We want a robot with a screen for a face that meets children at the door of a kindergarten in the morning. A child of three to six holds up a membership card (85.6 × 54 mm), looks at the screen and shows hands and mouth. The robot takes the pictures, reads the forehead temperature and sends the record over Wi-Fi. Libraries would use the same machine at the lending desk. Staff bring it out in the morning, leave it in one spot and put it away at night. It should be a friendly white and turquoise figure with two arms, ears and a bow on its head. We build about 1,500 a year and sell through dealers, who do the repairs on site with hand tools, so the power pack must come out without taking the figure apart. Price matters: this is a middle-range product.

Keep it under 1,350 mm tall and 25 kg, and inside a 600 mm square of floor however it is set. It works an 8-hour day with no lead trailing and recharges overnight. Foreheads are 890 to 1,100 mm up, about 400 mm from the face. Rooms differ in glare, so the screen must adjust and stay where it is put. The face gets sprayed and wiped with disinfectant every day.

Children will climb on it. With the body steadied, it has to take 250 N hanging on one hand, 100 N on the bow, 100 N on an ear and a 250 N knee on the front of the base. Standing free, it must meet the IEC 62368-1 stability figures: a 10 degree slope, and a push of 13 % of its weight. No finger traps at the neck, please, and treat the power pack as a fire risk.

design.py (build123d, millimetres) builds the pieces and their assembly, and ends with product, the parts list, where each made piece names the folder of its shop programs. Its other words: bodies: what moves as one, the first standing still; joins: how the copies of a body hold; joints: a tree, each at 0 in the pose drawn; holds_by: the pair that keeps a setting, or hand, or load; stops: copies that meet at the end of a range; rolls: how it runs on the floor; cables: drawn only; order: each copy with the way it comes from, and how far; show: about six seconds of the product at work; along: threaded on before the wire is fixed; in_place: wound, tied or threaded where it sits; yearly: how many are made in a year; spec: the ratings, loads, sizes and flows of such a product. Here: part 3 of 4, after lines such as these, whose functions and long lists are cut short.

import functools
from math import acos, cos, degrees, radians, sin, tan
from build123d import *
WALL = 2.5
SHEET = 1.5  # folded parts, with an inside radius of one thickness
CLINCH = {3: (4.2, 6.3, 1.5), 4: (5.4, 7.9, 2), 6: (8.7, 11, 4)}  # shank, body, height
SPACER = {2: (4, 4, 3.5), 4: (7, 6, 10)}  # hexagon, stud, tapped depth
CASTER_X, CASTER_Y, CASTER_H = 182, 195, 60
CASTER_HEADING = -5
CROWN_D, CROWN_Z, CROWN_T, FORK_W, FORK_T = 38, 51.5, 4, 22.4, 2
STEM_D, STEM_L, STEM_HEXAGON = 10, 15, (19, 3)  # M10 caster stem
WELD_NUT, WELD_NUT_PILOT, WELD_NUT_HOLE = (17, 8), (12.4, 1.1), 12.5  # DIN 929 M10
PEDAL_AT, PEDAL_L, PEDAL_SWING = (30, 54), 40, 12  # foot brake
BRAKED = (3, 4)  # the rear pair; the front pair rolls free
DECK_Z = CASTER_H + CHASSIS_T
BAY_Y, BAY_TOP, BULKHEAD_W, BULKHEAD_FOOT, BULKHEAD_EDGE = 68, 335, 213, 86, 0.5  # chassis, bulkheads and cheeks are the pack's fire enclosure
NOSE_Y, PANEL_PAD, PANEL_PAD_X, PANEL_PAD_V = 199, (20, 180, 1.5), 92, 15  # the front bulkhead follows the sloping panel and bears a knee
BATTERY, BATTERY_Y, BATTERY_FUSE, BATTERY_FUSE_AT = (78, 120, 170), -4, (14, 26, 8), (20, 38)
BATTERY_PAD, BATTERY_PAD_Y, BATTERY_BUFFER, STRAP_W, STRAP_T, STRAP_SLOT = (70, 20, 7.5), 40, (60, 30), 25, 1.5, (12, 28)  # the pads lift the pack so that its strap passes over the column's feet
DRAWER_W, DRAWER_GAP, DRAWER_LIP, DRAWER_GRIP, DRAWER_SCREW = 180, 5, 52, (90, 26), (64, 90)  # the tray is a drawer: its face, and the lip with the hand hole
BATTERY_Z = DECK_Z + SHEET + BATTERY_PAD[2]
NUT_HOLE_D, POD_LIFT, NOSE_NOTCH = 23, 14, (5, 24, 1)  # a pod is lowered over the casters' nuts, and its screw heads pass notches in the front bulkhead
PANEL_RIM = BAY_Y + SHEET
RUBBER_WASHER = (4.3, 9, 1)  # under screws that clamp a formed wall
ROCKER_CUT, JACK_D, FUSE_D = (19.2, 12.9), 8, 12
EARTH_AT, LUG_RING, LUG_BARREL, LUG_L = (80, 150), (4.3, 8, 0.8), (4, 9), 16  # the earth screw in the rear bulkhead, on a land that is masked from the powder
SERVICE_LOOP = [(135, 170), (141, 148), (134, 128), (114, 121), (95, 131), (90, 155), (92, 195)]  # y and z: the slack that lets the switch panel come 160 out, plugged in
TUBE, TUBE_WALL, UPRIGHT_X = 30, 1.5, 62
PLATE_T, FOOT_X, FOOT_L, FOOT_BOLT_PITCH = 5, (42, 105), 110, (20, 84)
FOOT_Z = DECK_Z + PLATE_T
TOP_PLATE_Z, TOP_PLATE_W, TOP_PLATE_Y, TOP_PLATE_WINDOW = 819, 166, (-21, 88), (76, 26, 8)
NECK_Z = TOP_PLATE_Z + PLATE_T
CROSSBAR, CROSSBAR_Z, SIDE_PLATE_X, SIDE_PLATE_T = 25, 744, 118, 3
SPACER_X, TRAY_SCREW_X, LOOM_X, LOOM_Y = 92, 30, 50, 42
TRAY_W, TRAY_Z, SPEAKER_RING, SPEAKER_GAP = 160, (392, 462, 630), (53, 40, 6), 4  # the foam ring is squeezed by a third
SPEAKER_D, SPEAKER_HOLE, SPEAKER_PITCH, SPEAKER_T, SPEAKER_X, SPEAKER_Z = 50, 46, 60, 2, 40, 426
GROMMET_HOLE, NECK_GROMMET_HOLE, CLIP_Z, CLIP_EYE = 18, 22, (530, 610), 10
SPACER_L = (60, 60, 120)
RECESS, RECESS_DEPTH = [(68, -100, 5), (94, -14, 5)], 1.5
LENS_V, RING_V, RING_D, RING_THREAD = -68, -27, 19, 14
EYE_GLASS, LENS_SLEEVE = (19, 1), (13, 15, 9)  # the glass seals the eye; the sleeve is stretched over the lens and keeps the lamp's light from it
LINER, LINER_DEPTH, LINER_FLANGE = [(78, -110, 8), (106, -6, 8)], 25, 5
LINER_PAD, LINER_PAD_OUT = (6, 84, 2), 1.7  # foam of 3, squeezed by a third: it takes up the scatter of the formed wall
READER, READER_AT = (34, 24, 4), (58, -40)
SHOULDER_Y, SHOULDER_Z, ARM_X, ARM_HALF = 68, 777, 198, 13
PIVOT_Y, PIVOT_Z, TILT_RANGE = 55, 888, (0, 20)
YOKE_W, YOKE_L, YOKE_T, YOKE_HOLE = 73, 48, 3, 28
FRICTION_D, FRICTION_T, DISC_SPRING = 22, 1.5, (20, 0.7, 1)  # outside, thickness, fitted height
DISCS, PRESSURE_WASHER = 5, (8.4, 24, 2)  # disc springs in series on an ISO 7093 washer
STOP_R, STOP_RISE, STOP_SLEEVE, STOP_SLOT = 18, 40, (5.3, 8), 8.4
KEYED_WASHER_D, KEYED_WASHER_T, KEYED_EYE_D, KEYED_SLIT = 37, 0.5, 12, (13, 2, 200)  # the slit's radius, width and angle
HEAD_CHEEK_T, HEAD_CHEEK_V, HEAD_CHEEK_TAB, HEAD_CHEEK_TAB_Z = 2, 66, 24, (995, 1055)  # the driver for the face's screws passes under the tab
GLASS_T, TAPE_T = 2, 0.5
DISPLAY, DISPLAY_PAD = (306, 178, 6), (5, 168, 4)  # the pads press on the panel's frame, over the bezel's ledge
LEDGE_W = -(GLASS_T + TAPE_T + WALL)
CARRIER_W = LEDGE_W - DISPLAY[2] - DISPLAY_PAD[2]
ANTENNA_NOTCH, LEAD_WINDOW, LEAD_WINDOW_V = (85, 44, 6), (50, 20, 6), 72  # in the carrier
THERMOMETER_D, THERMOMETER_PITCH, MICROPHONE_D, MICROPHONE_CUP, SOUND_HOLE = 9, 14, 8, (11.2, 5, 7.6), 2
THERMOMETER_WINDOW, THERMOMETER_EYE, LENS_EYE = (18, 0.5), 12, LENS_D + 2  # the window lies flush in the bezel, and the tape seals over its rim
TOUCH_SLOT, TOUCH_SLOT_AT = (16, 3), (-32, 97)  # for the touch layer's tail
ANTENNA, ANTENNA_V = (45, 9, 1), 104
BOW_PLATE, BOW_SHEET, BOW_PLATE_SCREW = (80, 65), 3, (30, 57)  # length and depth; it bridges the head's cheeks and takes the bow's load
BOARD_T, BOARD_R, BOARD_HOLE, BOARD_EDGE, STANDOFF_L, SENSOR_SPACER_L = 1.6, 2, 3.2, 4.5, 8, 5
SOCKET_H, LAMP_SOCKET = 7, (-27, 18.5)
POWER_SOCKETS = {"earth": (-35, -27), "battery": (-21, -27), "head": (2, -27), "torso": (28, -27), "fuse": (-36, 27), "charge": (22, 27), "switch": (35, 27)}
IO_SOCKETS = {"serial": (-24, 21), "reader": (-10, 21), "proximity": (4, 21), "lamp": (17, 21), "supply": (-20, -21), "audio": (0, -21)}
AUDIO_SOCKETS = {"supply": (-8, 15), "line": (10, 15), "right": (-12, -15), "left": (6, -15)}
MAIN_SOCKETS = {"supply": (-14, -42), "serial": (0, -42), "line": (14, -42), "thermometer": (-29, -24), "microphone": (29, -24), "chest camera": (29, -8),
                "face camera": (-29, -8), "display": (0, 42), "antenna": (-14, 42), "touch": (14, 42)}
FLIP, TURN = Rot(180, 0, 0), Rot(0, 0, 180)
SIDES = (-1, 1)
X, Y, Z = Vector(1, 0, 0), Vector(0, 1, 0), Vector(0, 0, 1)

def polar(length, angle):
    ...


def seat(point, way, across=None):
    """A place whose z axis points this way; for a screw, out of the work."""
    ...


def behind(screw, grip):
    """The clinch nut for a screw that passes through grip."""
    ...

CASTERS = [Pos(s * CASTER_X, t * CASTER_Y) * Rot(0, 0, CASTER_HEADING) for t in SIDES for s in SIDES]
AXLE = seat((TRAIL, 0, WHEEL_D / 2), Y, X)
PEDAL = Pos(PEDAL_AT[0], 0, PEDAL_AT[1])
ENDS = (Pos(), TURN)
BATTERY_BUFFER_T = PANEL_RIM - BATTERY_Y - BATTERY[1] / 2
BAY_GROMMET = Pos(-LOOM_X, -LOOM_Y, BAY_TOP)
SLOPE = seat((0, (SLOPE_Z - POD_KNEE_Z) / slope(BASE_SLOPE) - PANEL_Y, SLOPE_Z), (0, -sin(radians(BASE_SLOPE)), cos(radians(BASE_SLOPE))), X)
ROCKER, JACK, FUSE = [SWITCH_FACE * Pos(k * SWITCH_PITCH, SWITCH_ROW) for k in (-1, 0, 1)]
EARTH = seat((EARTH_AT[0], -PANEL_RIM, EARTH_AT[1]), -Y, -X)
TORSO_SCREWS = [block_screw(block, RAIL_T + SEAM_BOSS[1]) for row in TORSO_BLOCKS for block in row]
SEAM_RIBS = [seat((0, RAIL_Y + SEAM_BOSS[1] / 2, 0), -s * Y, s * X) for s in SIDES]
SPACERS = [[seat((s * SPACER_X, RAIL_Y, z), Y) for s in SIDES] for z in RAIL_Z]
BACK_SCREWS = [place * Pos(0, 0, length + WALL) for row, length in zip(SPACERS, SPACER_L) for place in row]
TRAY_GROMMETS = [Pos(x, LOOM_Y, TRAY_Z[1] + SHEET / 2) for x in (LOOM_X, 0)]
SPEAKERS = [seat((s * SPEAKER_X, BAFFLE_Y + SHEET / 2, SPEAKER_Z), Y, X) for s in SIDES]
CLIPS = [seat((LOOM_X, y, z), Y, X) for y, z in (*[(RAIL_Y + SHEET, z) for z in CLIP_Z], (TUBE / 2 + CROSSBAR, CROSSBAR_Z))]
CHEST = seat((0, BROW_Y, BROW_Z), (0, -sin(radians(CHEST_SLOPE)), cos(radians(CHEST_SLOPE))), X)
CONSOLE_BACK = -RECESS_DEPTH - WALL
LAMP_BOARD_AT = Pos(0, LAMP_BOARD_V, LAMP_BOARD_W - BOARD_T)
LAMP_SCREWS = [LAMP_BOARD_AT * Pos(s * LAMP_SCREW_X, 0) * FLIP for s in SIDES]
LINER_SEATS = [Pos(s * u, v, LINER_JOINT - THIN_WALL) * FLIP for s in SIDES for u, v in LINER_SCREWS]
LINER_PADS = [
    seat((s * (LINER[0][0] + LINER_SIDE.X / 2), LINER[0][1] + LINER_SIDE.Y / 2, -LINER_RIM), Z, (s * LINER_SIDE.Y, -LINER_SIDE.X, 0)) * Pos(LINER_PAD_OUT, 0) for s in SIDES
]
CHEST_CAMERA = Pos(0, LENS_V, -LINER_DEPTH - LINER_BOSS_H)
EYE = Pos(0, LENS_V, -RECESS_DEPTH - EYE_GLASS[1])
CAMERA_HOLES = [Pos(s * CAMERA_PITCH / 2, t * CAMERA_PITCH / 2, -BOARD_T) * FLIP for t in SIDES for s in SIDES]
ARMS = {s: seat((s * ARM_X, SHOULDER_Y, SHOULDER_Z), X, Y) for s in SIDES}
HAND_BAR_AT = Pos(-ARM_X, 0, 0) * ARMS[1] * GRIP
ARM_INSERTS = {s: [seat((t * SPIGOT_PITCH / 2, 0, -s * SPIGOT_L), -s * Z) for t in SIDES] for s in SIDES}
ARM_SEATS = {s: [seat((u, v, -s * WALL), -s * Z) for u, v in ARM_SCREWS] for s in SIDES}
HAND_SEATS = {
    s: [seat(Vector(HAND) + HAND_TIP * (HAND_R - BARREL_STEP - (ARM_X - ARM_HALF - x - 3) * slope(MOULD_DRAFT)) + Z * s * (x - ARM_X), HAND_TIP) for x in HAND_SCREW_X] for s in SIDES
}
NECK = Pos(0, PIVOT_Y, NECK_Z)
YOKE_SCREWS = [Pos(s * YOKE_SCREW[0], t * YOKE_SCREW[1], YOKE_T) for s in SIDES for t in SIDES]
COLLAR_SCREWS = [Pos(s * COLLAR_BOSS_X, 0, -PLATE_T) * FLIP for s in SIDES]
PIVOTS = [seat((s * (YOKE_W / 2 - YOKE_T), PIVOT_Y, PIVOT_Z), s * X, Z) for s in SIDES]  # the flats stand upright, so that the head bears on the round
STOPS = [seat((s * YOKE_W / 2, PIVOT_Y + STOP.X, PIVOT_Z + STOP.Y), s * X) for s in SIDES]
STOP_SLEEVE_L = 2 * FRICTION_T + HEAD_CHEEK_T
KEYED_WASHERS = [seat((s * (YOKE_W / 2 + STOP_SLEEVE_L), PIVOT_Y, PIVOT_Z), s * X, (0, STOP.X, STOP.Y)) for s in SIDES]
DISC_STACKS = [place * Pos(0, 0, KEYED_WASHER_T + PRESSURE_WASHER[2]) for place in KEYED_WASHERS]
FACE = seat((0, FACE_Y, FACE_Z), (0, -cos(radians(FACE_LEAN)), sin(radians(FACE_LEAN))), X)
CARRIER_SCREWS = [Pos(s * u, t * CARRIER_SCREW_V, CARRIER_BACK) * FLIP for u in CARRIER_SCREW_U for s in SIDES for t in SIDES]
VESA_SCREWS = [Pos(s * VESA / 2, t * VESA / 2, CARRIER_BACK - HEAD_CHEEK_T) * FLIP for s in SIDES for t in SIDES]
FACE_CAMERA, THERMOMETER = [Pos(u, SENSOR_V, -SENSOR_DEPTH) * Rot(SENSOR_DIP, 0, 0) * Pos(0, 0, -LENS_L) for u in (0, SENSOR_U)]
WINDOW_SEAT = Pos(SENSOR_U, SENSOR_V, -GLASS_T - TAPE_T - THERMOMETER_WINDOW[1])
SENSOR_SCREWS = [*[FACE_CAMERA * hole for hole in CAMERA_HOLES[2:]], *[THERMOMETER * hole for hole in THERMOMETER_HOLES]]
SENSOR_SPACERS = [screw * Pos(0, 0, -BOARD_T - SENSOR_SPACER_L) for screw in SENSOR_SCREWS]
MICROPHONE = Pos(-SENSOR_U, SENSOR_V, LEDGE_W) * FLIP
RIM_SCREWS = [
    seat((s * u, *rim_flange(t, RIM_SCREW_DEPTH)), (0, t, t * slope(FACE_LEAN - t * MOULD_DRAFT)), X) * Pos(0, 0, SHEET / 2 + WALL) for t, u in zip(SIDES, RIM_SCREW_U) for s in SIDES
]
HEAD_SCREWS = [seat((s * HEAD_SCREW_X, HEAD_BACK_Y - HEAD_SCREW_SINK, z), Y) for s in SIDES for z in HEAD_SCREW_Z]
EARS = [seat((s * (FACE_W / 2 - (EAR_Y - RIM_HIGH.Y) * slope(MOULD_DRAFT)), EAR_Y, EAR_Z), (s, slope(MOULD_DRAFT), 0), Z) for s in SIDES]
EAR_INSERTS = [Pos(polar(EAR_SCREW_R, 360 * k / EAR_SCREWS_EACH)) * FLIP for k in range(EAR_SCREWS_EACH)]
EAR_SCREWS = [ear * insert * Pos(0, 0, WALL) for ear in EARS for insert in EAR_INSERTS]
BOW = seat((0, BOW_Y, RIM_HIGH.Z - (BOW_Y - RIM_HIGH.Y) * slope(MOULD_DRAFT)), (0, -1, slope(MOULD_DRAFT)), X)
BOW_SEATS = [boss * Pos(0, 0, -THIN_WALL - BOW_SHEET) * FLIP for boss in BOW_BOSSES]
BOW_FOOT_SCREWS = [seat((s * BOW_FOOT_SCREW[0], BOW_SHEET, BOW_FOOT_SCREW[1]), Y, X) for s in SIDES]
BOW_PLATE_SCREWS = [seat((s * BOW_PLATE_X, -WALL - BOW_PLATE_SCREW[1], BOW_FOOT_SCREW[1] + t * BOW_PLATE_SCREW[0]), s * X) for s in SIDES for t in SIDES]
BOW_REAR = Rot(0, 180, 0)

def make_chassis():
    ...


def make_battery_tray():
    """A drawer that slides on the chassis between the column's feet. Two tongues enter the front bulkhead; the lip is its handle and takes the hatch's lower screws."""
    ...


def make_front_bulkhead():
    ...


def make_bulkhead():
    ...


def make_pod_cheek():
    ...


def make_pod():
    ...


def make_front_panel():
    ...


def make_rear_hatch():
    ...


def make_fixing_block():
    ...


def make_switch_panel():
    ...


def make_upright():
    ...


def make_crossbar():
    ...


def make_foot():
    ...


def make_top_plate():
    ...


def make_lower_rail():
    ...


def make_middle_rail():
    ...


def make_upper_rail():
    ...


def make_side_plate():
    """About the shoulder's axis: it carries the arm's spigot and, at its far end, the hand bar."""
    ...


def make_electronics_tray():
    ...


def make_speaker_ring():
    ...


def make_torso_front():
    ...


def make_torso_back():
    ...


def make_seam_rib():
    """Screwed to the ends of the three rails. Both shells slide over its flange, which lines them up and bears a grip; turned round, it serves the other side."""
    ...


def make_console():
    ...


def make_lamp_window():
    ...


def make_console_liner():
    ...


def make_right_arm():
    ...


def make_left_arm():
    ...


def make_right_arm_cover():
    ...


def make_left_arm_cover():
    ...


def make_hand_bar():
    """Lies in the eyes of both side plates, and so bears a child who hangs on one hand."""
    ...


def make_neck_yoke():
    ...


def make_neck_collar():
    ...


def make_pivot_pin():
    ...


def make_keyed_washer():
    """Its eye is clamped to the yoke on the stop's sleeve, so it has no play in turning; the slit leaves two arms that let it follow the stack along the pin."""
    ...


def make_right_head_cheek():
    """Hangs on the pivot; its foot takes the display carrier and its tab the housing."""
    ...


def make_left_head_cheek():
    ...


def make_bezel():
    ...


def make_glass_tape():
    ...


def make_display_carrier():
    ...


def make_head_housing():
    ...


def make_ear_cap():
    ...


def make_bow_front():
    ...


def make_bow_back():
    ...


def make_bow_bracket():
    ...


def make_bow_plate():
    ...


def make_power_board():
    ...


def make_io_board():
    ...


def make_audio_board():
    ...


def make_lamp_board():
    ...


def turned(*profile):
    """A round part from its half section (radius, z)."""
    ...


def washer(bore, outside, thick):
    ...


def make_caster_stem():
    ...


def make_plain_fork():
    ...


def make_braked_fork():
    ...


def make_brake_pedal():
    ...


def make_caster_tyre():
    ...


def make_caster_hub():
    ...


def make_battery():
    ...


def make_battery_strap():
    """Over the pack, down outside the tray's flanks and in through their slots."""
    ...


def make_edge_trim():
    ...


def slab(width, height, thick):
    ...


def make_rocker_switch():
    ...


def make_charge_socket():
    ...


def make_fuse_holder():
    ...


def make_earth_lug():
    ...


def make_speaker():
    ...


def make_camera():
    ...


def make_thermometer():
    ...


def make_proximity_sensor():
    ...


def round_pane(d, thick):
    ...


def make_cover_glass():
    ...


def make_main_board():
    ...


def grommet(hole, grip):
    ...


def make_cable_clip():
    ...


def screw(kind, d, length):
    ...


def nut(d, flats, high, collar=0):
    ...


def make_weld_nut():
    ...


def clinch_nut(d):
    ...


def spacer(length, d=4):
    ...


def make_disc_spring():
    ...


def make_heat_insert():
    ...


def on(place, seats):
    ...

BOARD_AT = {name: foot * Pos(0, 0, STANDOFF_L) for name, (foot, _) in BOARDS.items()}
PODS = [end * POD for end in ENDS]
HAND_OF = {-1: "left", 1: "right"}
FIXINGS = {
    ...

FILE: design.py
    "torso screws": ("Tapping screw 3.5x25", TORSO_SCREWS),

    "short spacers": ("Spacer M4x60", SPACERS[0] + SPACERS[1]),
    "long spacers": ("Spacer M4x120", SPACERS[2]),
    "back washers": ("Rubber washer", BACK_SCREWS),
    "back screws": ("Button screw M4x10", [place * Pos(0, 0, RUBBER_WASHER[2]) for place in BACK_SCREWS]),
    "lamp screws": ("Tapping screw 2.9x9.5", on(CHEST, LAMP_SCREWS)),
    "liner screws": ("Tapping screw 2.9x9.5", on(CHEST, LINER_SEATS)),
    "chest camera screws": ("Tapping screw 2.2x6.5", on(CHEST * CHEST_CAMERA, CAMERA_HOLES)),
    **{f"{HAND_OF[s]} arm inserts": ("Insert M4", on(ARMS[s], ARM_INSERTS[s])) for s in SIDES},
    **{f"{HAND_OF[s]} arm screws": ("Tapping screw 2.9x13", on(ARMS[s], ARM_SEATS[s])) for s in SIDES},
    "shoulder screws": ("Button screw M4x10", [ARMS[s] * insert * Pos(0, 0, SIDE_PLATE_T) for s in SIDES for insert in ARM_INSERTS[s]]),
    "hand screws": ("Button screw M4x12", [ARMS[s] * place for s in SIDES for place in HAND_SEATS[s]]),
    "yoke screws": ("Button screw M5x8", on(NECK, YOKE_SCREWS)),
    "collar screws": ("Tapping screw 2.9x13", on(NECK, COLLAR_SCREWS)),
    "pivot pins": ("Pivot pin", PIVOTS),
    "inner friction washers": ("Friction washer", [pivot * Pos(0, 0, YOKE_T) for pivot in PIVOTS]),
    "outer friction washers": ("Friction washer", [place * Pos(0, 0, -FRICTION_T) for place in KEYED_WASHERS]),
    "keyed washers": ("Keyed washer", KEYED_WASHERS),
    "pressure washers": ("Pressure washer", [place * Pos(0, 0, KEYED_WASHER_T) for place in KEYED_WASHERS]),
    **{f"disc springs {k}": ("Disc spring", [stack * Pos(0, 0, (k + k % 2) * DISC_SPRING[2]) * Rot(180 * k, 0, 0) for stack in DISC_STACKS]) for k in range(DISCS)},
    "pivot nuts": ("Lock nut M8", [stack * Pos(0, 0, DISCS * DISC_SPRING[2]) for stack in DISC_STACKS]),
    "stop screws": ("Stop screw M5x16", [behind(stop, YOKE_T) for stop in STOPS]),
    "stop sleeves": ("Stop sleeve", STOPS),
    "stop nuts": ("Lock nut M5", [stop * Pos(0, 0, STOP_SLEEVE_L + KEYED_WASHER_T) for stop in STOPS]),
    "left cheek nuts": ("Clinch nut M4", [*[behind(s, WALL + HEAD_CHEEK_T) for s in HEAD_SCREWS[:2]], *[behind(s, BOW_SHEET + HEAD_CHEEK_T) for s in on(BOW, BOW_PLATE_SCREWS[:2])]]),
    "right cheek nuts": ("Clinch nut M4", [*[behind(s, WALL + HEAD_CHEEK_T) for s in HEAD_SCREWS[2:]], *[behind(s, BOW_SHEET + HEAD_CHEEK_T) for s in on(BOW, BOW_PLATE_SCREWS[2:])]]),
    "carrier nuts": ("Clinch nut M4", [*[behind(s, HEAD_CHEEK_T + SHEET) for s in on(FACE, VESA_SCREWS)], *[behind(s, WALL + SHEET) for s in on(FACE, RIM_SCREWS)]]),
    "carrier screws": ("Tapping screw 2.9x9.5", on(FACE, CARRIER_SCREWS)),
    "vesa screws": ("Button screw M4x6", on(FACE, VESA_SCREWS)),
    "sensor spacers": ("Spacer M2x5", on(FACE, SENSOR_SPACERS)),
    "spacer nuts": ("Nut M2", [behind(place, SHEET) for place in on(FACE, SENSOR_SPACERS)]),
    "sensor screws": ("Pan screw M2x4", on(FACE, SENSOR_SCREWS)),
    **{f"ear {k} inserts": ("Insert M4", on(ear, EAR_INSERTS)) for k, ear in enumerate(EARS, 1)},
    "ear screws": ("Button screw M4x10", EAR_SCREWS),
    "bow nuts": ("Clinch nut M4", [behind(s, WALL + 2 * BOW_SHEET) for s in on(BOW, BOW_FOOT_SCREWS)]),
    "bow plate screws": ("Button screw M4x8", on(BOW, BOW_PLATE_SCREWS)),
    "bow screws": ("Tapping screw 2.9x13", on(BOW, BOW_SEATS)),
    "bow foot screws": ("Button screw M4x12", on(BOW, BOW_FOOT_SCREWS)),
    "housing screws": ("Button screw M4x8", HEAD_SCREWS + on(FACE, RIM_SCREWS)),
}


def all_of(piece, shape):
    return [place * shape for name, places in FIXINGS.values() if name == piece for place in places]


def copies(*groups):
    """The names of the copies in these groups of fixings."""
    names = []
    for group in groups:
        piece, places = FIXINGS[group]
        earlier = list(FIXINGS.values())[: list(FIXINGS).index(group)]
        first = sum(len(others) for name, others in earlier if name == piece)
        names += [f"{piece}-{first + k}" for k in range(1, len(places) + 1)]
    return names


if __name__ == "__main__":
    pod, pod_cheek, upright, foot, side_plate, seam_rib = make_pod(), make_pod_cheek(), make_upright(), make_foot(), make_side_plate(), make_seam_rib()
    stem, plain_fork, braked_fork, pedal, tyre, hub = make_caster_stem(), make_plain_fork(), make_braked_fork(), make_brake_pedal(), make_caster_tyre(), make_caster_hub()
    speaker, speaker_ring, camera, ear, clip, liner_pad = make_speaker(), make_speaker_ring(), make_camera(), make_ear_cap(), make_cable_clip(), slab(*LINER_PAD)
    sheet_grommet, battery_pad, panel_pad, display_pad = grommet(GROMMET_HOLE, SHEET), slab(*BATTERY_PAD), slab(*PANEL_PAD), slab(*DISPLAY_PAD)
    assembly = Compound(children=[
        make_chassis(),  # Chassis-1
        *[place * stem for place in CASTERS],  # Caster stem
        *[place * plain_fork for k, place in enumerate(CASTERS, 1) if k not in BRAKED],  # Plain fork
        *[CASTERS[k - 1] * braked_fork for k in BRAKED],  # Braked fork
        *[CASTERS[k - 1] * PEDAL * pedal for k in BRAKED],  # Brake pedal
        *[place * AXLE * tyre for place in CASTERS],  # Caster tyre
        *[place * AXLE * hub for place in CASTERS],  # Caster hub
        TURN * make_battery_tray(),  # Battery tray-1
        *[Pos(0, BATTERY_Y + t * BATTERY_PAD_Y, DECK_Z + SHEET) * battery_pad for t in SIDES],  # Battery pad
        seat((0, PANEL_RIM, DRAWER_SCREW[1]), -Y, X) * slab(*BATTERY_BUFFER, BATTERY_BUFFER_T),  # Battery buffer-1
        Pos(0, BATTERY_Y, BATTERY_Z) * make_battery(),  # Battery-1
        Pos(0, BATTERY_Y) * make_battery_strap(),  # Battery strap-1
        make_front_bulkhead(),  # Front bulkhead-1
        *[SLOPE * Pos(k * PANEL_PAD_X, PANEL_PAD_V, -WALL) * FLIP * panel_pad for k in (-1, 0, 1)],  # Panel pad
        TURN * make_bulkhead(),  # Bulkhead-1
        TURN * make_edge_trim(),  # Edge trim-1
        TURN * EARTH * make_earth_lug(),  # Earth lug-1
        *[place * pod_cheek for place in PODS],  # Pod cheek
        *[place * pod for place in PODS],  # Pod
        make_front_panel(),  # Front panel-1
        TURN * make_rear_hatch(),  # Rear hatch-1
        TURN * make_switch_panel(),  # Switch panel-1
        TURN * ROCKER * make_rocker_switch(),  # Main switch-1
        TURN * JACK * make_charge_socket(),  # Charge socket-1
        behind(TURN * JACK, SHEET) * nut(JACK_D, 13, 4),  # Socket nut-1
        TURN * FUSE * make_fuse_holder(),  # Fuse holder-1
        behind(TURN * FUSE, SHEET) * nut(FUSE_D, 18, 6),  # Fuse holder nut-1
        BOARD_AT["power"] * make_power_board(),  # Power board-1
        *[end * foot for end in ENDS],  # Foot
        *[Pos(s * UPRIGHT_X, 0, FOOT_Z) * upright for s in (1, -1)],  # Upright
        make_top_plate(),  # Top plate-1
        make_lower_rail(),  # Lower rail-1
        make_middle_rail(),  # Middle rail-1
        make_upper_rail(),  # Upper rail-1
        seat((-SIDE_PLATE_X, (TUBE + CROSSBAR) / 2, CROSSBAR_Z), X, Y) * make_crossbar(),  # Crossbar-1
        *[seat((x, SHOULDER_Y, SHOULDER_Z), X, Y) * side_plate for x in (-SIDE_PLATE_X - SIDE_PLATE_T, SIDE_PLATE_X)],  # Side plate
        make_electronics_tray(),  # Electronics tray-1
        BOARD_AT["io"] * make_io_board(),  # IO board-1
        BOARD_AT["audio"] * make_audio_board(),  # Audio board-1
        *[place * speaker for place in SPEAKERS],  # Speaker
        *[place * Pos(0, 0, SPEAKER_T) * speaker_ring for place in SPEAKERS],  # Speaker ring
        *[place * sheet_grommet for place in (TURN * BAY_GROMMET, *TRAY_GROMMETS)],  # Grommet
        NECK * grommet(NECK_GROMMET_HOLE, PLATE_T),  # Neck grommet-1
        *[place * clip for place in CLIPS],  # Cable clip
        make_torso_front(),  # Torso front-1
        make_torso_back(),  # Torso back-1
        *[place * seam_rib for place in SEAM_RIBS],  # Seam rib
        CHEST * make_console(),  # Console-1
        CHEST * make_lamp_window(),  # Lamp window-1
        CHEST * EYE * round_pane(*EYE_GLASS),  # Eye glass-1
        CHEST * EYE * FLIP * washer(*LENS_SLEEVE),  # Lens sleeve-1
        CHEST * LAMP_BOARD_AT * make_lamp_board(),  # Lamp board-1
        CHEST * make_console_liner(),  # Console liner-1
        *[CHEST * place * liner_pad for place in LINER_PADS],  # Liner pad
        *[place * camera for place in (CHEST * CHEST_CAMERA, FACE * FACE_CAMERA)],  # Camera
        CHEST * Pos(0, RING_V, -RECESS_DEPTH) * make_proximity_sensor(),  # Proximity sensor-1
        CHEST * Pos(0, RING_V, CONSOLE_BACK) * FLIP * nut(RING_THREAD, 17, 3),  # Sensor nut-1
        CHEST * Pos(*READER_AT, CONSOLE_BACK) * FLIP * slab(*READER),  # Card reader-1
        ARMS[-1] * make_left_arm(),  # Left arm-1
        ARMS[1] * make_right_arm(),  # Right arm-1
        ARMS[-1] * make_left_arm_cover(),  # Left arm cover-1
        ARMS[1] * make_right_arm_cover(),  # Right arm cover-1
        HAND_BAR_AT * make_hand_bar(),  # Hand bar-1
        NECK * make_neck_yoke(),  # Neck yoke-1
        NECK * make_neck_collar(),  # Neck collar-1
        make_left_head_cheek(),  # Left head cheek-1
        make_right_head_cheek(),  # Right head cheek-1
        FACE * make_bezel(),  # Bezel-1
        FACE * Pos(0, 0, -GLASS_T - TAPE_T) * make_glass_tape(),  # Glass tape-1
        FACE * make_cover_glass(),  # Cover glass-1
        FACE * Pos(0, 0, LEDGE_W - DISPLAY[2]) * slab(*DISPLAY),  # Display-1
        *[FACE * Pos(s * (DISPLAY[0] - DISPLAY_PAD[0]) / 2, 0, CARRIER_W) * display_pad for s in SIDES],  # Display pad
        FACE * make_display_carrier(),  # Display carrier-1
        BOARD_AT["main"] * make_main_board(),  # Main board-1
        FACE * THERMOMETER * make_thermometer(),  # Thermometer-1
        FACE * WINDOW_SEAT * round_pane(*THERMOMETER_WINDOW),  # Infrared window-1
        FACE * MICROPHONE * turned((1, 0), (MICROPHONE_D / 2, 0), (MICROPHONE_D / 2, 6), (0, 6), (0, 1), (1, 1)),  # Microphone-1
        FACE * Pos(0, ANTENNA_V, LEDGE_W) * FLIP * slab(*ANTENNA),  # Antenna-1
        make_head_housing(),  # Head housing-1
        *[place * ear for place in EARS],  # Ear cap
        BOW * make_bow_front(),  # Bow front-1
        BOW * BOW_REAR * make_bow_back(),  # Bow back-1
        BOW * make_bow_bracket(),  # Bow bracket-1
        BOW * make_bow_plate(),  # Bow plate-1
        *all_of("Fixing block", make_fixing_block()),  # Fixing block
        *all_of("Pivot pin", make_pivot_pin()),  # Pivot pin
        *all_of("Keyed washer", make_keyed_washer()),  # Keyed washer
        *all_of("Friction washer", washer(8.2, FRICTION_D, FRICTION_T)),  # Friction washer
        *all_of("Rubber washer", washer(*RUBBER_WASHER)),  # Rubber washer
        *all_of("Pressure washer", washer(*PRESSURE_WASHER)),  # Pressure washer
        *all_of("Disc spring", make_disc_spring()),  # Disc spring
        *all_of("Stop sleeve", washer(*STOP_SLEEVE, STOP_SLEEVE_L)),  # Stop sleeve
        *all_of("Nut M2", nut(2, 4, 1.6)),  # Nut M2
        *all_of("Lock nut M5", nut(5, 8, 4.7, 1.5)),  # Lock nut M5
        *all_of("Lock nut M8", nut(8, 13, 6.8, 2.4)),  # Lock nut M8
        *all_of("Weld nut M10", make_weld_nut()),  # Weld nut M10
        *all_of("Clinch nut M3", clinch_nut(3)),  # Clinch nut M3
        *all_of("Clinch nut M4", clinch_nut(4)),  # Clinch nut M4
        *all_of("Clinch nut M6", clinch_nut(6)),  # Clinch nut M6
        *all_of("Standoff M3x8", washer(3, CLINCH[3][0], STANDOFF_L)),  # Standoff M3x8
        *all_of("Spacer M2x5", spacer(SENSOR_SPACER_L, 2)),  # Spacer M2x5
        *all_of("Spacer M4x60", spacer(SPACER_L[0])),  # Spacer M4x60
        *all_of("Spacer M4x120", spacer(SPACER_L[2])),  # Spacer M4x120
        *all_of("Insert M4", make_heat_insert()),  # Insert M4
        *all_of("Cap screw M6x14", screw("cap", 6, 14)),  # Cap screw M6x14
        *all_of("Stop screw M5x16", screw("cap", 5, 16)),  # Stop screw M5x16
        *all_of("Button screw M4x6", screw("button", 4, 6)),  # Button screw M4x6
        *all_of("Button screw M4x8", screw("button", 4, 8)),  # Button screw M4x8
        *all_of("Button screw M4x10", screw("button", 4, 10)),  # Button screw M4x10
        *all_of("Button screw M4x12", screw("button", 4, 12)),  # Button screw M4x12
        *all_of("Button screw M4x16", screw("button", 4, 16)),  # Button screw M4x16
        *all_of("Button screw M5x8", screw("button", 5, 8)),  # Button screw M5x8
        *all_of("Pan screw M2x4", screw("pan", 2, 4)),  # Pan screw M2x4
        *all_of("Pan screw M3x6", screw("pan", 3, 6)),  # Pan screw M3x6
        *all_of("Tapping screw 2.2x6.5", screw("tapping", 2.2, 6.5)),  # Tapping screw 2.2x6.5
        *all_of("Tapping screw 2.9x9.5", screw("tapping", 2.9, 9.5)),  # Tapping screw 2.9x9.5
        *all_of("Tapping screw 2.9x13", screw("tapping", 2.9, 13)),  # Tapping screw 2.9x13
        *all_of("Tapping screw 3.5x13", screw("tapping", 3.5, 13)),  # Tapping screw 3.5x13
        *all_of("Tapping screw 3.5x25", screw("tapping", 3.5, 25)),  # Tapping screw 3.5x25
    ])


def put(names, way=(0, 0, 1), travel=40):
    return {"put": [names] if isinstance(names, str) else names, "from": [round(v, 6) for v in way], "travel": travel}


def out(place):
    return Plane(place).z_dir


def fit(*groups, travel=20, sense=1):
    """Steps that bring these fixings in along their own axes, those of one direction together."""
    ways = {}
    for group in groups:
        for name, place in zip(copies(group), FIXINGS[group][1]):
            ways.setdefault(tuple(round(v, 6) + 0 for v in out(place) * sense), []).append(name)
    return [put(names, way, travel) for way, names in ways.items()]


def aside(name, first, *steps):
    return {"group": name, "steps": [{"put": [first]}, *steps]}


def joined(group, host, how="press"):
    return [[name, host, how] for name in copies(group)]


def lead(d, colour, *points):
    """A cable through points on the frame, or through (body, point); its first and last legs are straight."""
    stops = [p if isinstance(p, tuple) and isinstance(p[0], str) else ("frame", p) for p in points]
    through = [[body, [round(v, 2) for v in Vector(p)]] for body, p in stops]
    return {"d": d, "finish": f"{colour} rubber", "through": through}


def at(place, *points, body="frame"):
    return [(body, (place * Pos(*p)).position) for p in points]


def plug(name, sockets, socket, rise=16, body="frame"):
    """From a socket on a board, straight out."""
    return at(BOARD_AT[name], (*sockets[socket], BOARD_T + SOCKET_H), (*sockets[socket], BOARD_T + SOCKET_H + rise), body=body)


def power(socket, rise=16):
    return plug("power", POWER_SOCKETS, socket, rise)


def io(socket, rise=16):
    return plug("io", IO_SOCKETS, socket, rise)


def audio(socket, rise=16):
    return plug("audio", AUDIO_SOCKETS, socket, rise)


def main(socket, rise=14):
    return plug("main", MAIN_SOCKETS, socket, rise, "head")


def face(*points):
    return at(FACE, *points, body="head")


def through_neck(x, y):
    """Up through the grommet and past the pivot's axis, so that tilting hardly changes the length."""
    return [(x, PIVOT_Y + y, TOP_PLATE_Z - 14), (x, PIVOT_Y + y, NECK_Z + 12), (x * 1.5, PIVOT_Y + y, PIVOT_Z - 10), ("head", (x * 2.5, PIVOT_Y + y - 4, PIVOT_Z + 28))]


def slack_from(socket, x):
    """From a socket of the power board, round the service loop, which ends at this x."""
    start = POWER_SOCKETS[socket][0]
    return [*power(socket), *[(start + (x - start) * k / (len(SERVICE_LOOP) - 1), y, z) for k, (y, z) in enumerate(SERVICE_LOOP)]]


def up_from_bay(socket, x):
    return [*slack_from(socket, x - 18), (x - 14, 82, 255), (x - 4, 52, 292), (x, LOOM_Y, BAY_TOP - 10), (x, LOOM_Y, BAY_TOP + 15), (x, LOOM_Y, TRAY_Z[1] - 15), (x, LOOM_Y, TRAY_Z[1] + 12)]


def in_clip(k, x, y=0):
    return [(CLIPS[k].position + Vector(x, CLIP_EYE + y, t * 8)) for t in SIDES]


def from_console(u, x):
    return [*at(CHEST, (u, RING_V, 4 - LINER_DEPTH), (u, RING_V, -8 - LINER_DEPTH)), (x / 2, -20, 735), (x, 0, 690), (x, 36, 655), (x, 58, 622)]


WHITE, TURQUOISE, BLACK = "#eef1f6 plastic", "#2fd3d6 plastic", "#0c0e14 plastic"
FRAME_PAINT, ZINC = "#2a2c30 paint", "zinc steel"
MADE = {
    ("mild steel S235", FRAME_PAINT): ["Chassis", "Foot", "Upright", "Top plate", "Lower rail", "Middle rail", "Upper rail", "Crossbar", "Side plate"],
    ("structural steel S355", FRAME_PAINT): ["Bulkhead", "Front bulkhead"],  # off one sheet; 250 N on the slope give 140 MPa and 3 mm
    ("aluminium 5052-H32", FRAME_PAINT): ["Switch panel"],
    ("aluminium 5052-H32", "#eef1f6 paint"): ["Pod cheek", "Display carrier"],
    ("stainless spring steel 301", "stainless steel"): ["Keyed washer"],
    ("structural steel S355", ZINC): ["Neck yoke", "Left head cheek", "Right head cheek"],
    ("galvanised steel DX51D", ZINC): ["Battery tray"],
    ("aluminium 5052-H32", "aluminium"): ["Electronics tray", "Bow bracket", "Bow plate"],
    ("aluminium 6061-T6", "aluminium"): ["Hand bar"],
    ("free-cutting steel 11SMnPb30", ZINC): ["Pivot pin"],
    ("ABS", WHITE): ["Pod", "Torso front", "Torso back", "Seam rib", "Fixing block", "Head housing", "Neck collar"],
    ("ABS", TURQUOISE): ["Front panel", "Left arm", "Right arm", "Left arm cover", "Right arm cover", "Ear cap", "Bow front", "Bow back"],
    ("ABS V0", TURQUOISE): ["Rear hatch"],
    ("ABS", BLACK): ["Bezel", "Console liner"],
    ("PC", BLACK): ["Console"],
    ("PC", "#c3ccdc plastic"): ["Lamp window"],
    ("foam", "black foam"): ["Speaker ring", "Glass tape"],  # self-adhesive EPDM sponge and double-sided acrylic foam tape
    ("FR4", "green plastic"): ["Power board", "IO board", "Audio board", "Lamp board"],
}
STANDARD = {
    "Nut M2": "ISO4032 M2", "Lock nut M5": "ISO7040 M5", "Lock nut M8": "ISO7040 M8", "Socket nut": "ISO4035 M8x1", "Fuse holder nut": "ISO4035 M12x1",
    "Clinch nut M3": "CLINCH M3", "Clinch nut M4": "CLINCH M4", "Clinch nut M6": "CLINCH M6", "Standoff M3x8": "STANDOFF M3x8",
    "Insert M4": "INSERT M4x8", "Cap screw M6x14": "ISO4762 M6x14", "Stop screw M5x16": "ISO4762 M5x16",
    "Button screw M4x6": "ISO7380 M4x6", "Button screw M4x8": "ISO7380 M4x8", "Button screw M4x10": "ISO7380 M4x10", "Button screw M4x12": "ISO7380 M4x12",
    "Button screw M4x16": "ISO7380 M4x16", "Button screw M5x8": "ISO7380 M5x8", "Pan screw M2x4": "ISO7045 M2x4", "Pan screw M3x6": "ISO7045 M3x6",
    "Tapping screw 2.2x6.5": "TAPPING 2.2x6.5", "Tapping screw 2.9x9.5": "TAPPING 2.9x9.5", "Tapping screw 2.9x13": "TAPPING 2.9x13", "Tapping screw 3.5x13": "TAPPING 3.5x13",
    "Tapping screw 3.5x25": "TAPPING 3.5x25", "Main switch": "SWITCH rocker", "Charge socket": "JACK 5.5x2.1",
}
CASTER = "swivel castor 50 mm, PU tread, ball races, M10 x 15 stem with hexagon socket and locking patch, 40 kg; two plain and two with total-lock brake"


def thread(male, d, pitch, start, end):
    return {"male": male, "d": d, "pitch": pitch, "from": [0, 0, start], "to": [0, 0, end]}


def bought(name, finish, material, grams, *threads):
    return {"bought": name, "finish": finish, "material": material, "grams": grams, **({"threads": list(threads)} if threads else {})}


PIECES = {
    **{name: {"folder": name.lower().replace(" ", "_"), "material": material, "finish": finish} for (material, finish), names in MADE.items() for name in names},
    **{name: {"bought": standard} for name, standard in STANDARD.items()},
    "Weld nut M10": bought("hexagon weld nut DIN 929 M10, unplated", FRAME_PAINT, "steel", 10, thread(False, STEM_D, 1.5, WELD_NUT[1], -WELD_NUT_PILOT[1])),
    "Caster stem": bought(CASTER, "blackened steel", "steel", 40, thread(True, STEM_D, 1.5, CASTER_H, CASTER_H + STEM_L)),
    "Plain fork": bought(CASTER, "blackened steel", "steel", 55),
    "Braked fork": bought(CASTER, "blackened steel", "steel", 60),
    "Brake pedal": bought(CASTER, "#8c9490 plastic", "PA6", 9),
    "Caster tyre": bought(CASTER, "black plastic", "polyurethane", 26),
    "Caster hub": bought(CASTER, "#c9c7bd plastic", "PA6", 20),
    "Battery": bought("LiFePO4 battery pack 12.8 V 20 Ah in a hard flame-retardant case, with 10 A protection board, thermistor and 7.5 A blade fuse", "#2f6fd0 plastic", "ABS V0", 2300),
    "Battery strap": {**bought("hook-and-loop webbing strap 25 mm", "grey fabric", "fabric", 12), "flexible": True},
    "Battery pad": bought("self-adhesive EPDM foam strip 20 x 10", "black foam", "foam", 2),
    "Battery buffer": bought("self-adhesive EPDM foam block 60 x 30 x 18", "black foam", "foam", 4),
    "Panel pad": bought("self-adhesive EPDM foam strip 20 x 2", "black foam", "foam", 1),
    "Edge trim": bought("self-adhesive rubber edge trim for 1.5 mm sheet", "black rubber", "rubber", 12),
    "Earth lug": bought("crimp ring terminal M4 with toothed ring", "tin", "copper", 0.8),
    "Display pad": bought("self-adhesive EPDM foam strip 5 x 6", "black foam", "foam", 0.6),
    "Liner pad": bought("self-adhesive EPDM foam strip 6 x 3", "black foam", "foam", 0.2),
    "Fuse holder": bought("panel fuse holder 5 x 20 with 5 A fuse", "black plastic", "PBT", 8, thread(True, FUSE_D, 1, 0, -12)),
    "Speaker": bought("loudspeaker 50 mm 4 ohm 3 W", "black plastic", "steel", 55),
    "Grommet": bought("rubber grommet for an 18 mm hole in 1.5 mm sheet", "black rubber", "rubber", 1.5),
    "Neck grommet": bought("rubber grommet for a 22 mm hole in 5 mm plate", "black rubber", "rubber", 2.5),
    "Cable clip": bought("self-adhesive cable clip 15 mm", "white plastic", "PA6", 1.5),
    "Camera": bought("USB camera module 32 x 32 with M12 lens, 5 V 1 W", "black plastic", "FR4", 18),
    "Eye glass": bought("hard-coated clear acrylic window 19 x 1", "clear", "acrylic", 0.3),
    "Lens sleeve": bought("black silicone sleeve 13 x 15 x 9", "black rubber", "silicone", 0.5),
    "Thermometer": bought("infrared thermometer module, 32 x 24 array, field 55 deg upright by 35 across, I2C, 3.3 V 0.07 W", "black plastic", "FR4", 6),
    "Infrared window": bought("silicon window 18 x 0.5, coated for 8 to 14 um", "#14161c plastic", "silicon", 0.3),
    "Proximity sensor": bought("infrared proximity sensor M14 x 1, 5 V 0.1 W", "#4a4e58 plastic", "PBT", 6, thread(True, RING_THREAD, 1, 0, -15)),
    "Sensor nut": bought("plastic panel nut M14 x 1", "black plastic", "PA6", 0.5, thread(False, RING_THREAD, 1, 0, 3)),
    "Card reader": bought("NFC card reader module 13.56 MHz, I2C, 5 V 0.5 W", "#1f4fa0 plastic", "FR4", 5),
    "Cover glass": bought("toughened smoked cover glass 2 mm with capacitive touch layer and a clear window over the lens", "#07080c plastic", "glass", 360),
    "Display": bought("LCD display panel 13.3 inch 1920 x 1080 eDP, 12 V 6 W", "dark grey plastic", "glass", 330),
    "Main board": bought("Pico-ITX Android computer board with Wi-Fi and heat sink, 9 to 24 V 8 W", "#1d5c3a plastic", "FR4", 110),
    "Microphone": bought("waterproof electret microphone IP67 in a rubber boot 8 x 6", "black rubber", "rubber", 0.6),
    "Antenna": bought("self-adhesive Wi-Fi antenna 45 x 9", "black plastic", "FR4", 1),
    "Friction washer": bought("friction washer 8.2 x 22 x 1.5, fibre", "#7a4a2c plastic", "phenolic laminate", 0.7),
    "Rubber washer": bought("EPDM washer 4.3 x 9 x 1", "black rubber", "rubber", 0.1),
    "Pressure washer": bought("large washer ISO 7093 M8, 8.4 x 24 x 2", ZINC, "steel", 6.2),
    "Stop sleeve": bought("steel spacer sleeve 5.3 x 8 x 5", ZINC, "steel", 1.1),
    "Disc spring": bought("disc spring DIN 2093 20 x 8.2 x 0.7, 1.35 high when free", "blackened steel", "spring steel", 1.4),
    "Spacer M2x5": bought("hexagon spacer M2 x 5, male and female", "brass", "brass", 0.6, thread(True, 2, 0.4, 0, -SPACER[2][1]), thread(False, 2, 0.4, SENSOR_SPACER_L, SENSOR_SPACER_L - SPACER[2][2])),
    **{f"Spacer M4x{length}": bought(f"hexagon spacer M4 x {length}, male and female", "aluminium", "aluminium", length / 9, thread(True, 4, 0.7, 0, -SPACER[4][1]), thread(False, 4, 0.7, length, length - SPACER[4][2])) for length in SPACER_L},
}

FORKS = [f"{kind} fork-{n}" for kind in ("Plain", "Braked") for n in (1, 2)]
PEDALS = {k: f"Brake pedal-{n}" for n, k in enumerate(BRAKED, 1)}
HEAD = [
    *[f"{name}-1" for name in ("Left head cheek", "Right head cheek", "Bezel", "Glass tape", "Cover glass", "Display", "Display carrier", "Main board", "Thermometer", "Microphone", "Antenna",
                               "Infrared window", "Head housing", "Bow front", "Bow back", "Bow bracket", "Bow plate")],
    "Camera-2", "Display pad-1", "Display pad-2", "Ear cap-1", "Ear cap-2",
    *copies("left cheek nuts", "right cheek nuts", "carrier nuts", "carrier screws", "vesa screws", "main standoffs", "main screws", "sensor spacers", "spacer nuts", "sensor screws",
            "ear 1 inserts", "ear 2 inserts", "ear screws", "bow nuts", "bow plate screws", "bow screws", "bow foot screws", "housing screws"),
]
FACING, CHEST_OUT, SLOPE_OUT = out(FACE), out(CHEST), out(TURN * SLOPE)

product = {
    "name": "Morning-check and library service robot with a screen face",
    "yearly": 1500,
    "pieces": PIECES,
    "bodies": {
        "frame": ["Chassis-1"],
        "head": HEAD,
        **{f"fork {k}": [fork] for k, fork in enumerate(FORKS, 1)},
        **{f"wheel {k}": [f"Caster tyre-{k}", f"Caster hub-{k}"] for k in range(1, 5)},
        **{f"pedal {k}": [PEDALS[k]] for k in BRAKED},
    },
    "joins": [
        # MIG fillets, made in a jig before the column is coated
        *[[f"Upright-{k}", other, "weld"] for k in (1, 2) for other in (f"Foot-{k}", "Top plate-1", "Lower rail-1", "Middle rail-1", "Upper rail-1", "Crossbar-1")],
        *[[f"Side plate-{k}", "Crossbar-1", "weld"] for k in (1, 2)],
        # projection-welded before the chassis is coated
        *joined("caster nuts", "Chassis-1", "weld"),
        # nuts and standoffs are self-clinching, and the knurled inserts are melted in
        *[join for group, host in {
            "chassis nuts": "Chassis-1", "front bulkhead nuts": "Front bulkhead-1", "rear bulkhead nuts": "Bulkhead-1", "earth nut": "Bulkhead-1", "battery tray nuts": "Battery tray-1",
            "pod 1 nuts": "Pod cheek-1", "pod 2 nuts": "Pod cheek-2", "switch panel nuts": "Switch panel-1", "power standoffs": "Switch panel-1",
            "io standoffs": "Electronics tray-1", "audio standoffs": "Electronics tray-1", "speaker nuts": "Electronics tray-1",
            "left cheek nuts": "Left head cheek-1", "right cheek nuts": "Right head cheek-1", "carrier nuts": "Display carrier-1", "main standoffs": "Display carrier-1",
            "bow nuts": "Bow plate-1", "left arm inserts": "Left arm-1", "right arm inserts": "Right arm-1",
            "ear 1 inserts": "Ear cap-1", "ear 2 inserts": "Ear cap-2"}.items() for join in joined(group, host)],
        # the blocks are pegged and screwed to the metal first; the drafted shell then closes on a gap-filling methacrylate adhesive
        *[join for group, host in {"pod 1 blocks": "Pod-1", "pod 2 blocks": "Pod-2", "torso blocks": "Torso front-1"}.items() for join in joined(group, host, "glue")],
        ["Lamp window-1", "Console-1", "glue"],  # a light-curing adhesive, since solvents craze polycarbonate
        ["Eye glass-1", "Lamp window-1", "glue"],
        ["Lens sleeve-1", "Camera-1", "press"],
        # self-adhesive parts
        *[[name, host, "glue"] for host, names in {
            "Battery tray-1": ["Battery pad-1", "Battery pad-2", "Battery buffer-1"], "Front bulkhead-1": ["Panel pad-1", "Panel pad-2", "Panel pad-3"], "Bulkhead-1": ["Edge trim-1"],
            "Display carrier-1": ["Display pad-1", "Display pad-2"], "Bezel-1": ["Glass tape-1", "Antenna-1"], "Glass tape-1": ["Cover glass-1", "Infrared window-1"],
            "Speaker-1": ["Speaker ring-1"], "Speaker-2": ["Speaker ring-2"], "Electronics tray-1": ["Cable clip-1", "Cable clip-2"], "Crossbar-1": ["Cable clip-3"],
            "Console-1": ["Card reader-1"], "Console liner-1": ["Liner pad-1", "Liner pad-2"]}.items() for name in names],
        ["Microphone-1", "Bezel-1", "press"],
        ["Main switch-1", "Switch panel-1", "snap"],

        # grommets are squeezed through their holes and hold by their lips
        ["Grommet-1", "Bulkhead-1", "snap"],
        ["Grommet-2", "Electronics tray-1", "snap"],
        ["Grommet-3", "Electronics tray-1", "snap"],
        ["Neck grommet-1", "Top plate-1", "snap"],
        ["Battery strap-1", "Battery-1", "tie"],  # threaded through the tray on the bench and shut on its own hooks and loops
    ],
    "joints": [
        # Each pivot has two fibre faces at a mean radius of 8 and 460 N from its disc springs: 3.7 N m in all, set by the lock nuts.
        # The inner faces bear on the yoke and the outer ones on washers clamped to it, so all four brake from the first degree of a reversal.
        # The five discs of a stack are squeezed 1.75 together: 0.2 of bedding leaves 3.4 N m, and 0.5 of wear 2.9.
        {"name": "head tilt", "type": "hinge", "on": "frame", "moves": "head", "at": [0, PIVOT_Y, PIVOT_Z], "axis": [-1, 0, 0], "range": list(TILT_RANGE),
         "holds_by": ["Friction washer-2", "Right head cheek-1"]},
        *[{"name": f"swivel {k}", "type": "hinge", "on": "frame", "moves": f"fork {k}", "at": list(place.position + Z * CROWN_Z), "axis": [0, 0, 1]} for k, place in enumerate(CASTERS, 1)],
        *[{"name": f"wheel {k}", "type": "hinge", "on": f"fork {k}", "moves": f"wheel {k}", "at": list((place * AXLE).position), "axis": list(out(place * AXLE))} for k, place in enumerate(CASTERS, 1)],
        # each pedal latches past centre and locks the swivel too, inside its bought caster
        *[{"name": f"brake {k}", "type": "hinge", "on": f"fork {k}", "moves": f"pedal {k}", "at": list((place * PEDAL).position), "axis": list(out(place * AXLE)), "range": [0, PEDAL_SWING],
           "holds_by": [PEDALS[k], FORKS[k - 1]]} for k, place in enumerate(CASTERS, 1) if k in BRAKED],
    ],
    "stops": [
        *[{"joint": "head tilt", "at": end, "between": ["Right head cheek-1", "Stop sleeve-2"]} for end in TILT_RANGE],
        *[{"joint": f"brake {k}", "at": PEDAL_SWING, "between": [PEDALS[k], f"Caster tyre-{k}"]} for k in BRAKED],
    ],
    "rolls": {"along": list(-polar(1, CASTER_HEADING)), "wheels": [[f"wheel {k}", f"Caster tyre-{k}"] for k in range(1, 5)]},
    # The robot is pushed and its head is set by hand: it has no motors, so no drivers, brake outputs or stop circuit.
    # Pack, 12.8 V 20 Ah, with a 7.5 A fuse in its lid ahead of the lead -> power board J1 -> 5 A fuse (J2) -> shunt -> main switch (J4) -> load transistor.
    # A 14.6 V 4 A charger with its own lamp enters at J3, through a 6.3 A fuse, the charge transistor and diodes, between shunt and switch: 5 h switched off, 10 h at work.
    # 3.3 V standby rail, 0.2 mA, from pack or charger ahead of the switch: the power board's supervisor and gauge. They count the charge whether the robot is on or off,
    # read the pack's thermistor, and let the charger in only from 0 to 45 C. The IO board reads them (I2C) by the torso loom, and the screen shows the charge.
    # At a tenth of the charge the supervisor pulls HALT, and 30 s later opens the load transistor, which cuts both rails below until the pack is charged.
    # 12.8 V rail, 2 A: J5 -> head loom -> main board, which feeds display, touch layer, both cameras, thermometer, microphone and antenna by their own leads.
    # 5 V rail, 2 A, from the power board's converter: J6 -> torso loom -> IO board -> lamp board (switched), proximity sensor, card reader, audio board -> two speakers.
    # A green lead, plugged in at J7, ties the power board's ground to the frame's earth screw. The four leads to the switch panel are plugged while it stands 160 out.
    # Serial link from the IO board and line signal to the audio board run through the neck beside the head loom and the chest camera's USB lead.
    "cables": [
        lead(5, "red", (-26, 40, BATTERY_Z + BATTERY[2]), (-26, 42, 260), (-26, 66, 276), (-26, 88, 250), *slack_from("battery", -26)[::-1]),
        *[lead(3, "red", *at(TURN * place, (0, 0, -depth), (0, -2, -depth - 12), (0, -18, -46)), *power(socket)[::-1]) for place, depth, socket in ((FUSE, 28, "fuse"), (JACK, 13, "charge"), (ROCKER, 17, "switch"))],
        lead(2, "green", *at(TURN * EARTH, (LUG_L, 0, (LUG_BARREL[0] + LUG_RING[2]) / 2), (LUG_L + 10, 0, 5)), (-46, 88, 146), (-56, 106, 138), (-86, 120, 132), (-98, 152, 128), (-88, 186, 128),
             (-58, 194, 132), (-38, 176, 142), (-35, 146, 154), (-35, 138, 172), *power("earth")[::-1]),
        lead(5, "black", *up_from_bay("head", LOOM_X - 3), *in_clip(0, -3), *in_clip(1, -3), (LOOM_X - 3, 42, 680), *in_clip(2, -3), (30, 52, 780), *through_neck(4, -4), *main("supply")[::-1]),
        lead(5, "grey", *up_from_bay("torso", LOOM_X + 3), *in_clip(0, 3), (44, 44, 556), (24, 60, 560), *io("supply")[::-1]),
        lead(3, "grey", *io("audio"), (-12, 60, 543), *audio("supply")[::-1]),
        lead(3, "blue", *io("serial"), (26, 60, 625), (LOOM_X, 52, 690), *in_clip(2, 3), (36, 59, 782), *through_neck(4, 4), *main("serial")[::-1]),
        lead(3, "green", *audio("line"), (-34, 66, 560), (-44, 66, 640), (-36, 60, 740), (-14, 58, 785), *through_neck(-4, 4), *main("line")[::-1]),
        *[lead(3, "red", *audio(socket, 12), (3 * s, 52, 484), (3 * s, LOOM_Y, TRAY_Z[1] + 6), (3 * s, LOOM_Y, TRAY_Z[1] - 10), (16 * s, 38, 434), (34 * s, 40, SPEAKER_Z), *at(speaker_at, (0, 0, -20)))
          for s, socket, speaker_at in zip(SIDES, ("left", "right"), SPEAKERS)],
        lead(3.5, "black", *at(CHEST * CHEST_CAMERA, (0, 0, -6.6), (0, 0, -24)), (4, -25, 708), (6, 20, 706), (4, 56, 730), (-2, 54, 775), *through_neck(-4, -4), *face((-23, -20, -66)), *main("chest camera")[::-1]),
        *[lead(1.4, colour, *at(CHEST * LAMP_BOARD_AT, (LAMP_SOCKET[0] + s, LAMP_SOCKET[1] + 4, BOARD_T + 3), (LAMP_SOCKET[0] + 2 + s, 34 - s, 3)), *at(CHEST, (-13, RING_V - 3 - s, -19)),
               *from_console(-4 + 0.8 * s, -32 + s), *at(BOARD_AT["io"], *[(IO_SOCKETS["lamp"][0] - 1.25 * s, IO_SOCKETS["lamp"][1], BOARD_T + SOCKET_H + rise) for rise in (16, 0)]))
          for s, colour in zip(SIDES, ("black", "red"))],
        lead(3, "yellow", *at(CHEST, (0, RING_V, -RECESS_DEPTH - 15)), *from_console(0, -19), *io("proximity")[::-1]),
        lead(3, "blue", *at(CHEST, (READER_AT[0] - READER[0] / 2, READER_AT[1], -6.5), (28, -37, -9), (13, RING_V - 3, -19)), *from_console(4, -5), *io("reader")[::-1]),
        lead(1, "grey", *face((0, LEAD_WINDOW_V, LEDGE_W - DISPLAY[2]), (0, LEAD_WINDOW_V, -42), (0, 62, -54)), *main("display")[::-1]),
        lead(1, "grey", *face((*TOUCH_SLOT_AT, -GLASS_T), (*TOUCH_SLOT_AT, -30), (-24, 76, -58)), *main("touch")[::-1]),
        lead(3, "black", *at(FACE * FACE_CAMERA, (0, 0, -6.6), (0, 0, -20), body="head"), *face((20, -74, -60), (24, -40, -68), (26, -12, -64)), *main("face camera")[::-1]),
        lead(2.5, "yellow", *at(FACE * THERMOMETER, (0, 0, -6.6), (0, 0, -20), body="head"), *face((31, -74, -58), (31, -30, -58)), *main("thermometer")[::-1]),
        lead(2, "white", *at(FACE * MICROPHONE, (0, 0, 6), (0, 0, 28), body="head"), *face((-32, -80, -52), (-32, -30, -56)), *main("microphone")[::-1]),
        lead(1.2, "black", *face((10, ANTENNA_V, LEDGE_W - ANTENNA[2]), (12, ANTENNA_V - 2, -30), (14, 78, -58)), *main("antenna")[::-1]),
    ],
    "order": [
        # chassis, column and casters
        {"put": ["Chassis-1"]},
        *fit("caster nuts"),
        *fit("chassis nuts"),
        aside("column", "Upright-1", put("Foot-1", -Z), put("Top plate-1"), put("Upright-2", -X), put("Foot-2", -Z),
              put(["Lower rail-1", "Middle rail-1", "Upper rail-1", "Crossbar-1"], Y, 100), put("Side plate-1", -X), put("Side plate-2", X)),
        put("@column"),
        *fit("foot bolts"),
        *[put([f"Caster stem-{k}", fork, f"Caster tyre-{k}", f"Caster hub-{k}", *([PEDALS[k]] if k in BRAKED else [])], -Z) for k, fork in enumerate(FORKS, 1)],
        # battery bay, sloping panel and pods
        aside("nose", "Front bulkhead-1", *fit("front bulkhead nuts", travel=8), put(["Panel pad-1", "Panel pad-2", "Panel pad-3"], out(SLOPE))),
        put("@nose", -Y, 240),
        *fit("front bulkhead screws"),
        aside("rear bulkhead", "Bulkhead-1", *fit("rear bulkhead nuts", "earth nut", travel=8), put("Grommet-1"), put("Edge trim-1", -Z, 260)),
        put("@rear bulkhead", Y, 240),
        *fit("rear bulkhead screws"),
        put("Earth lug-1", Y),
        *fit("earth screw"),
        *[step for k, s in ((1, 1), (2, -1)) for step in (
            aside(f"pod {k}", f"Pod cheek-{k}", *fit(f"pod {k} nuts"), *fit(f"pod {k} blocks"), *fit(f"pod {k} screws"), put(f"Pod-{k}", s * X)),
            {"put": [f"@pod {k}"], "path": [[0, 0, POD_LIFT], [s * 160, 0, 0]]})],
        *fit("cheek foot screws", "cheek top screws"),
        put("Front panel-1", -Y, 160),
        *fit("panel washers"),
        *fit("panel screws"),
        # supply: the pack is strapped into its drawer on the bench
        aside("drawer", "Battery tray-1", *fit("battery tray nuts"), put(["Battery pad-1", "Battery pad-2"], Z, 60), put("Battery buffer-1", -Y, 20), put("Battery-1", Z, 60),
              {"put": ["Battery strap-1"], "in_place": "threaded"}),
        put("@drawer", Y, 300),
        *fit("battery tray screws"),
        aside("switch panel", "Switch panel-1", *fit("switch panel nuts", travel=8), *fit("power standoffs", travel=12, sense=-1), put(["Main switch-1", "Charge socket-1", "Fuse holder-1"], SLOPE_OUT),
              put(["Socket nut-1", "Fuse holder nut-1"], -SLOPE_OUT, 30), put("Power board-1", -SLOPE_OUT, 20), *fit("power screws")),
        put("@switch panel", Y, 160),
        *fit("switch panel screws"),
        put("Rear hatch-1", Y, 160),
        *fit("hatch washers"),
        *fit("hatch screws"),
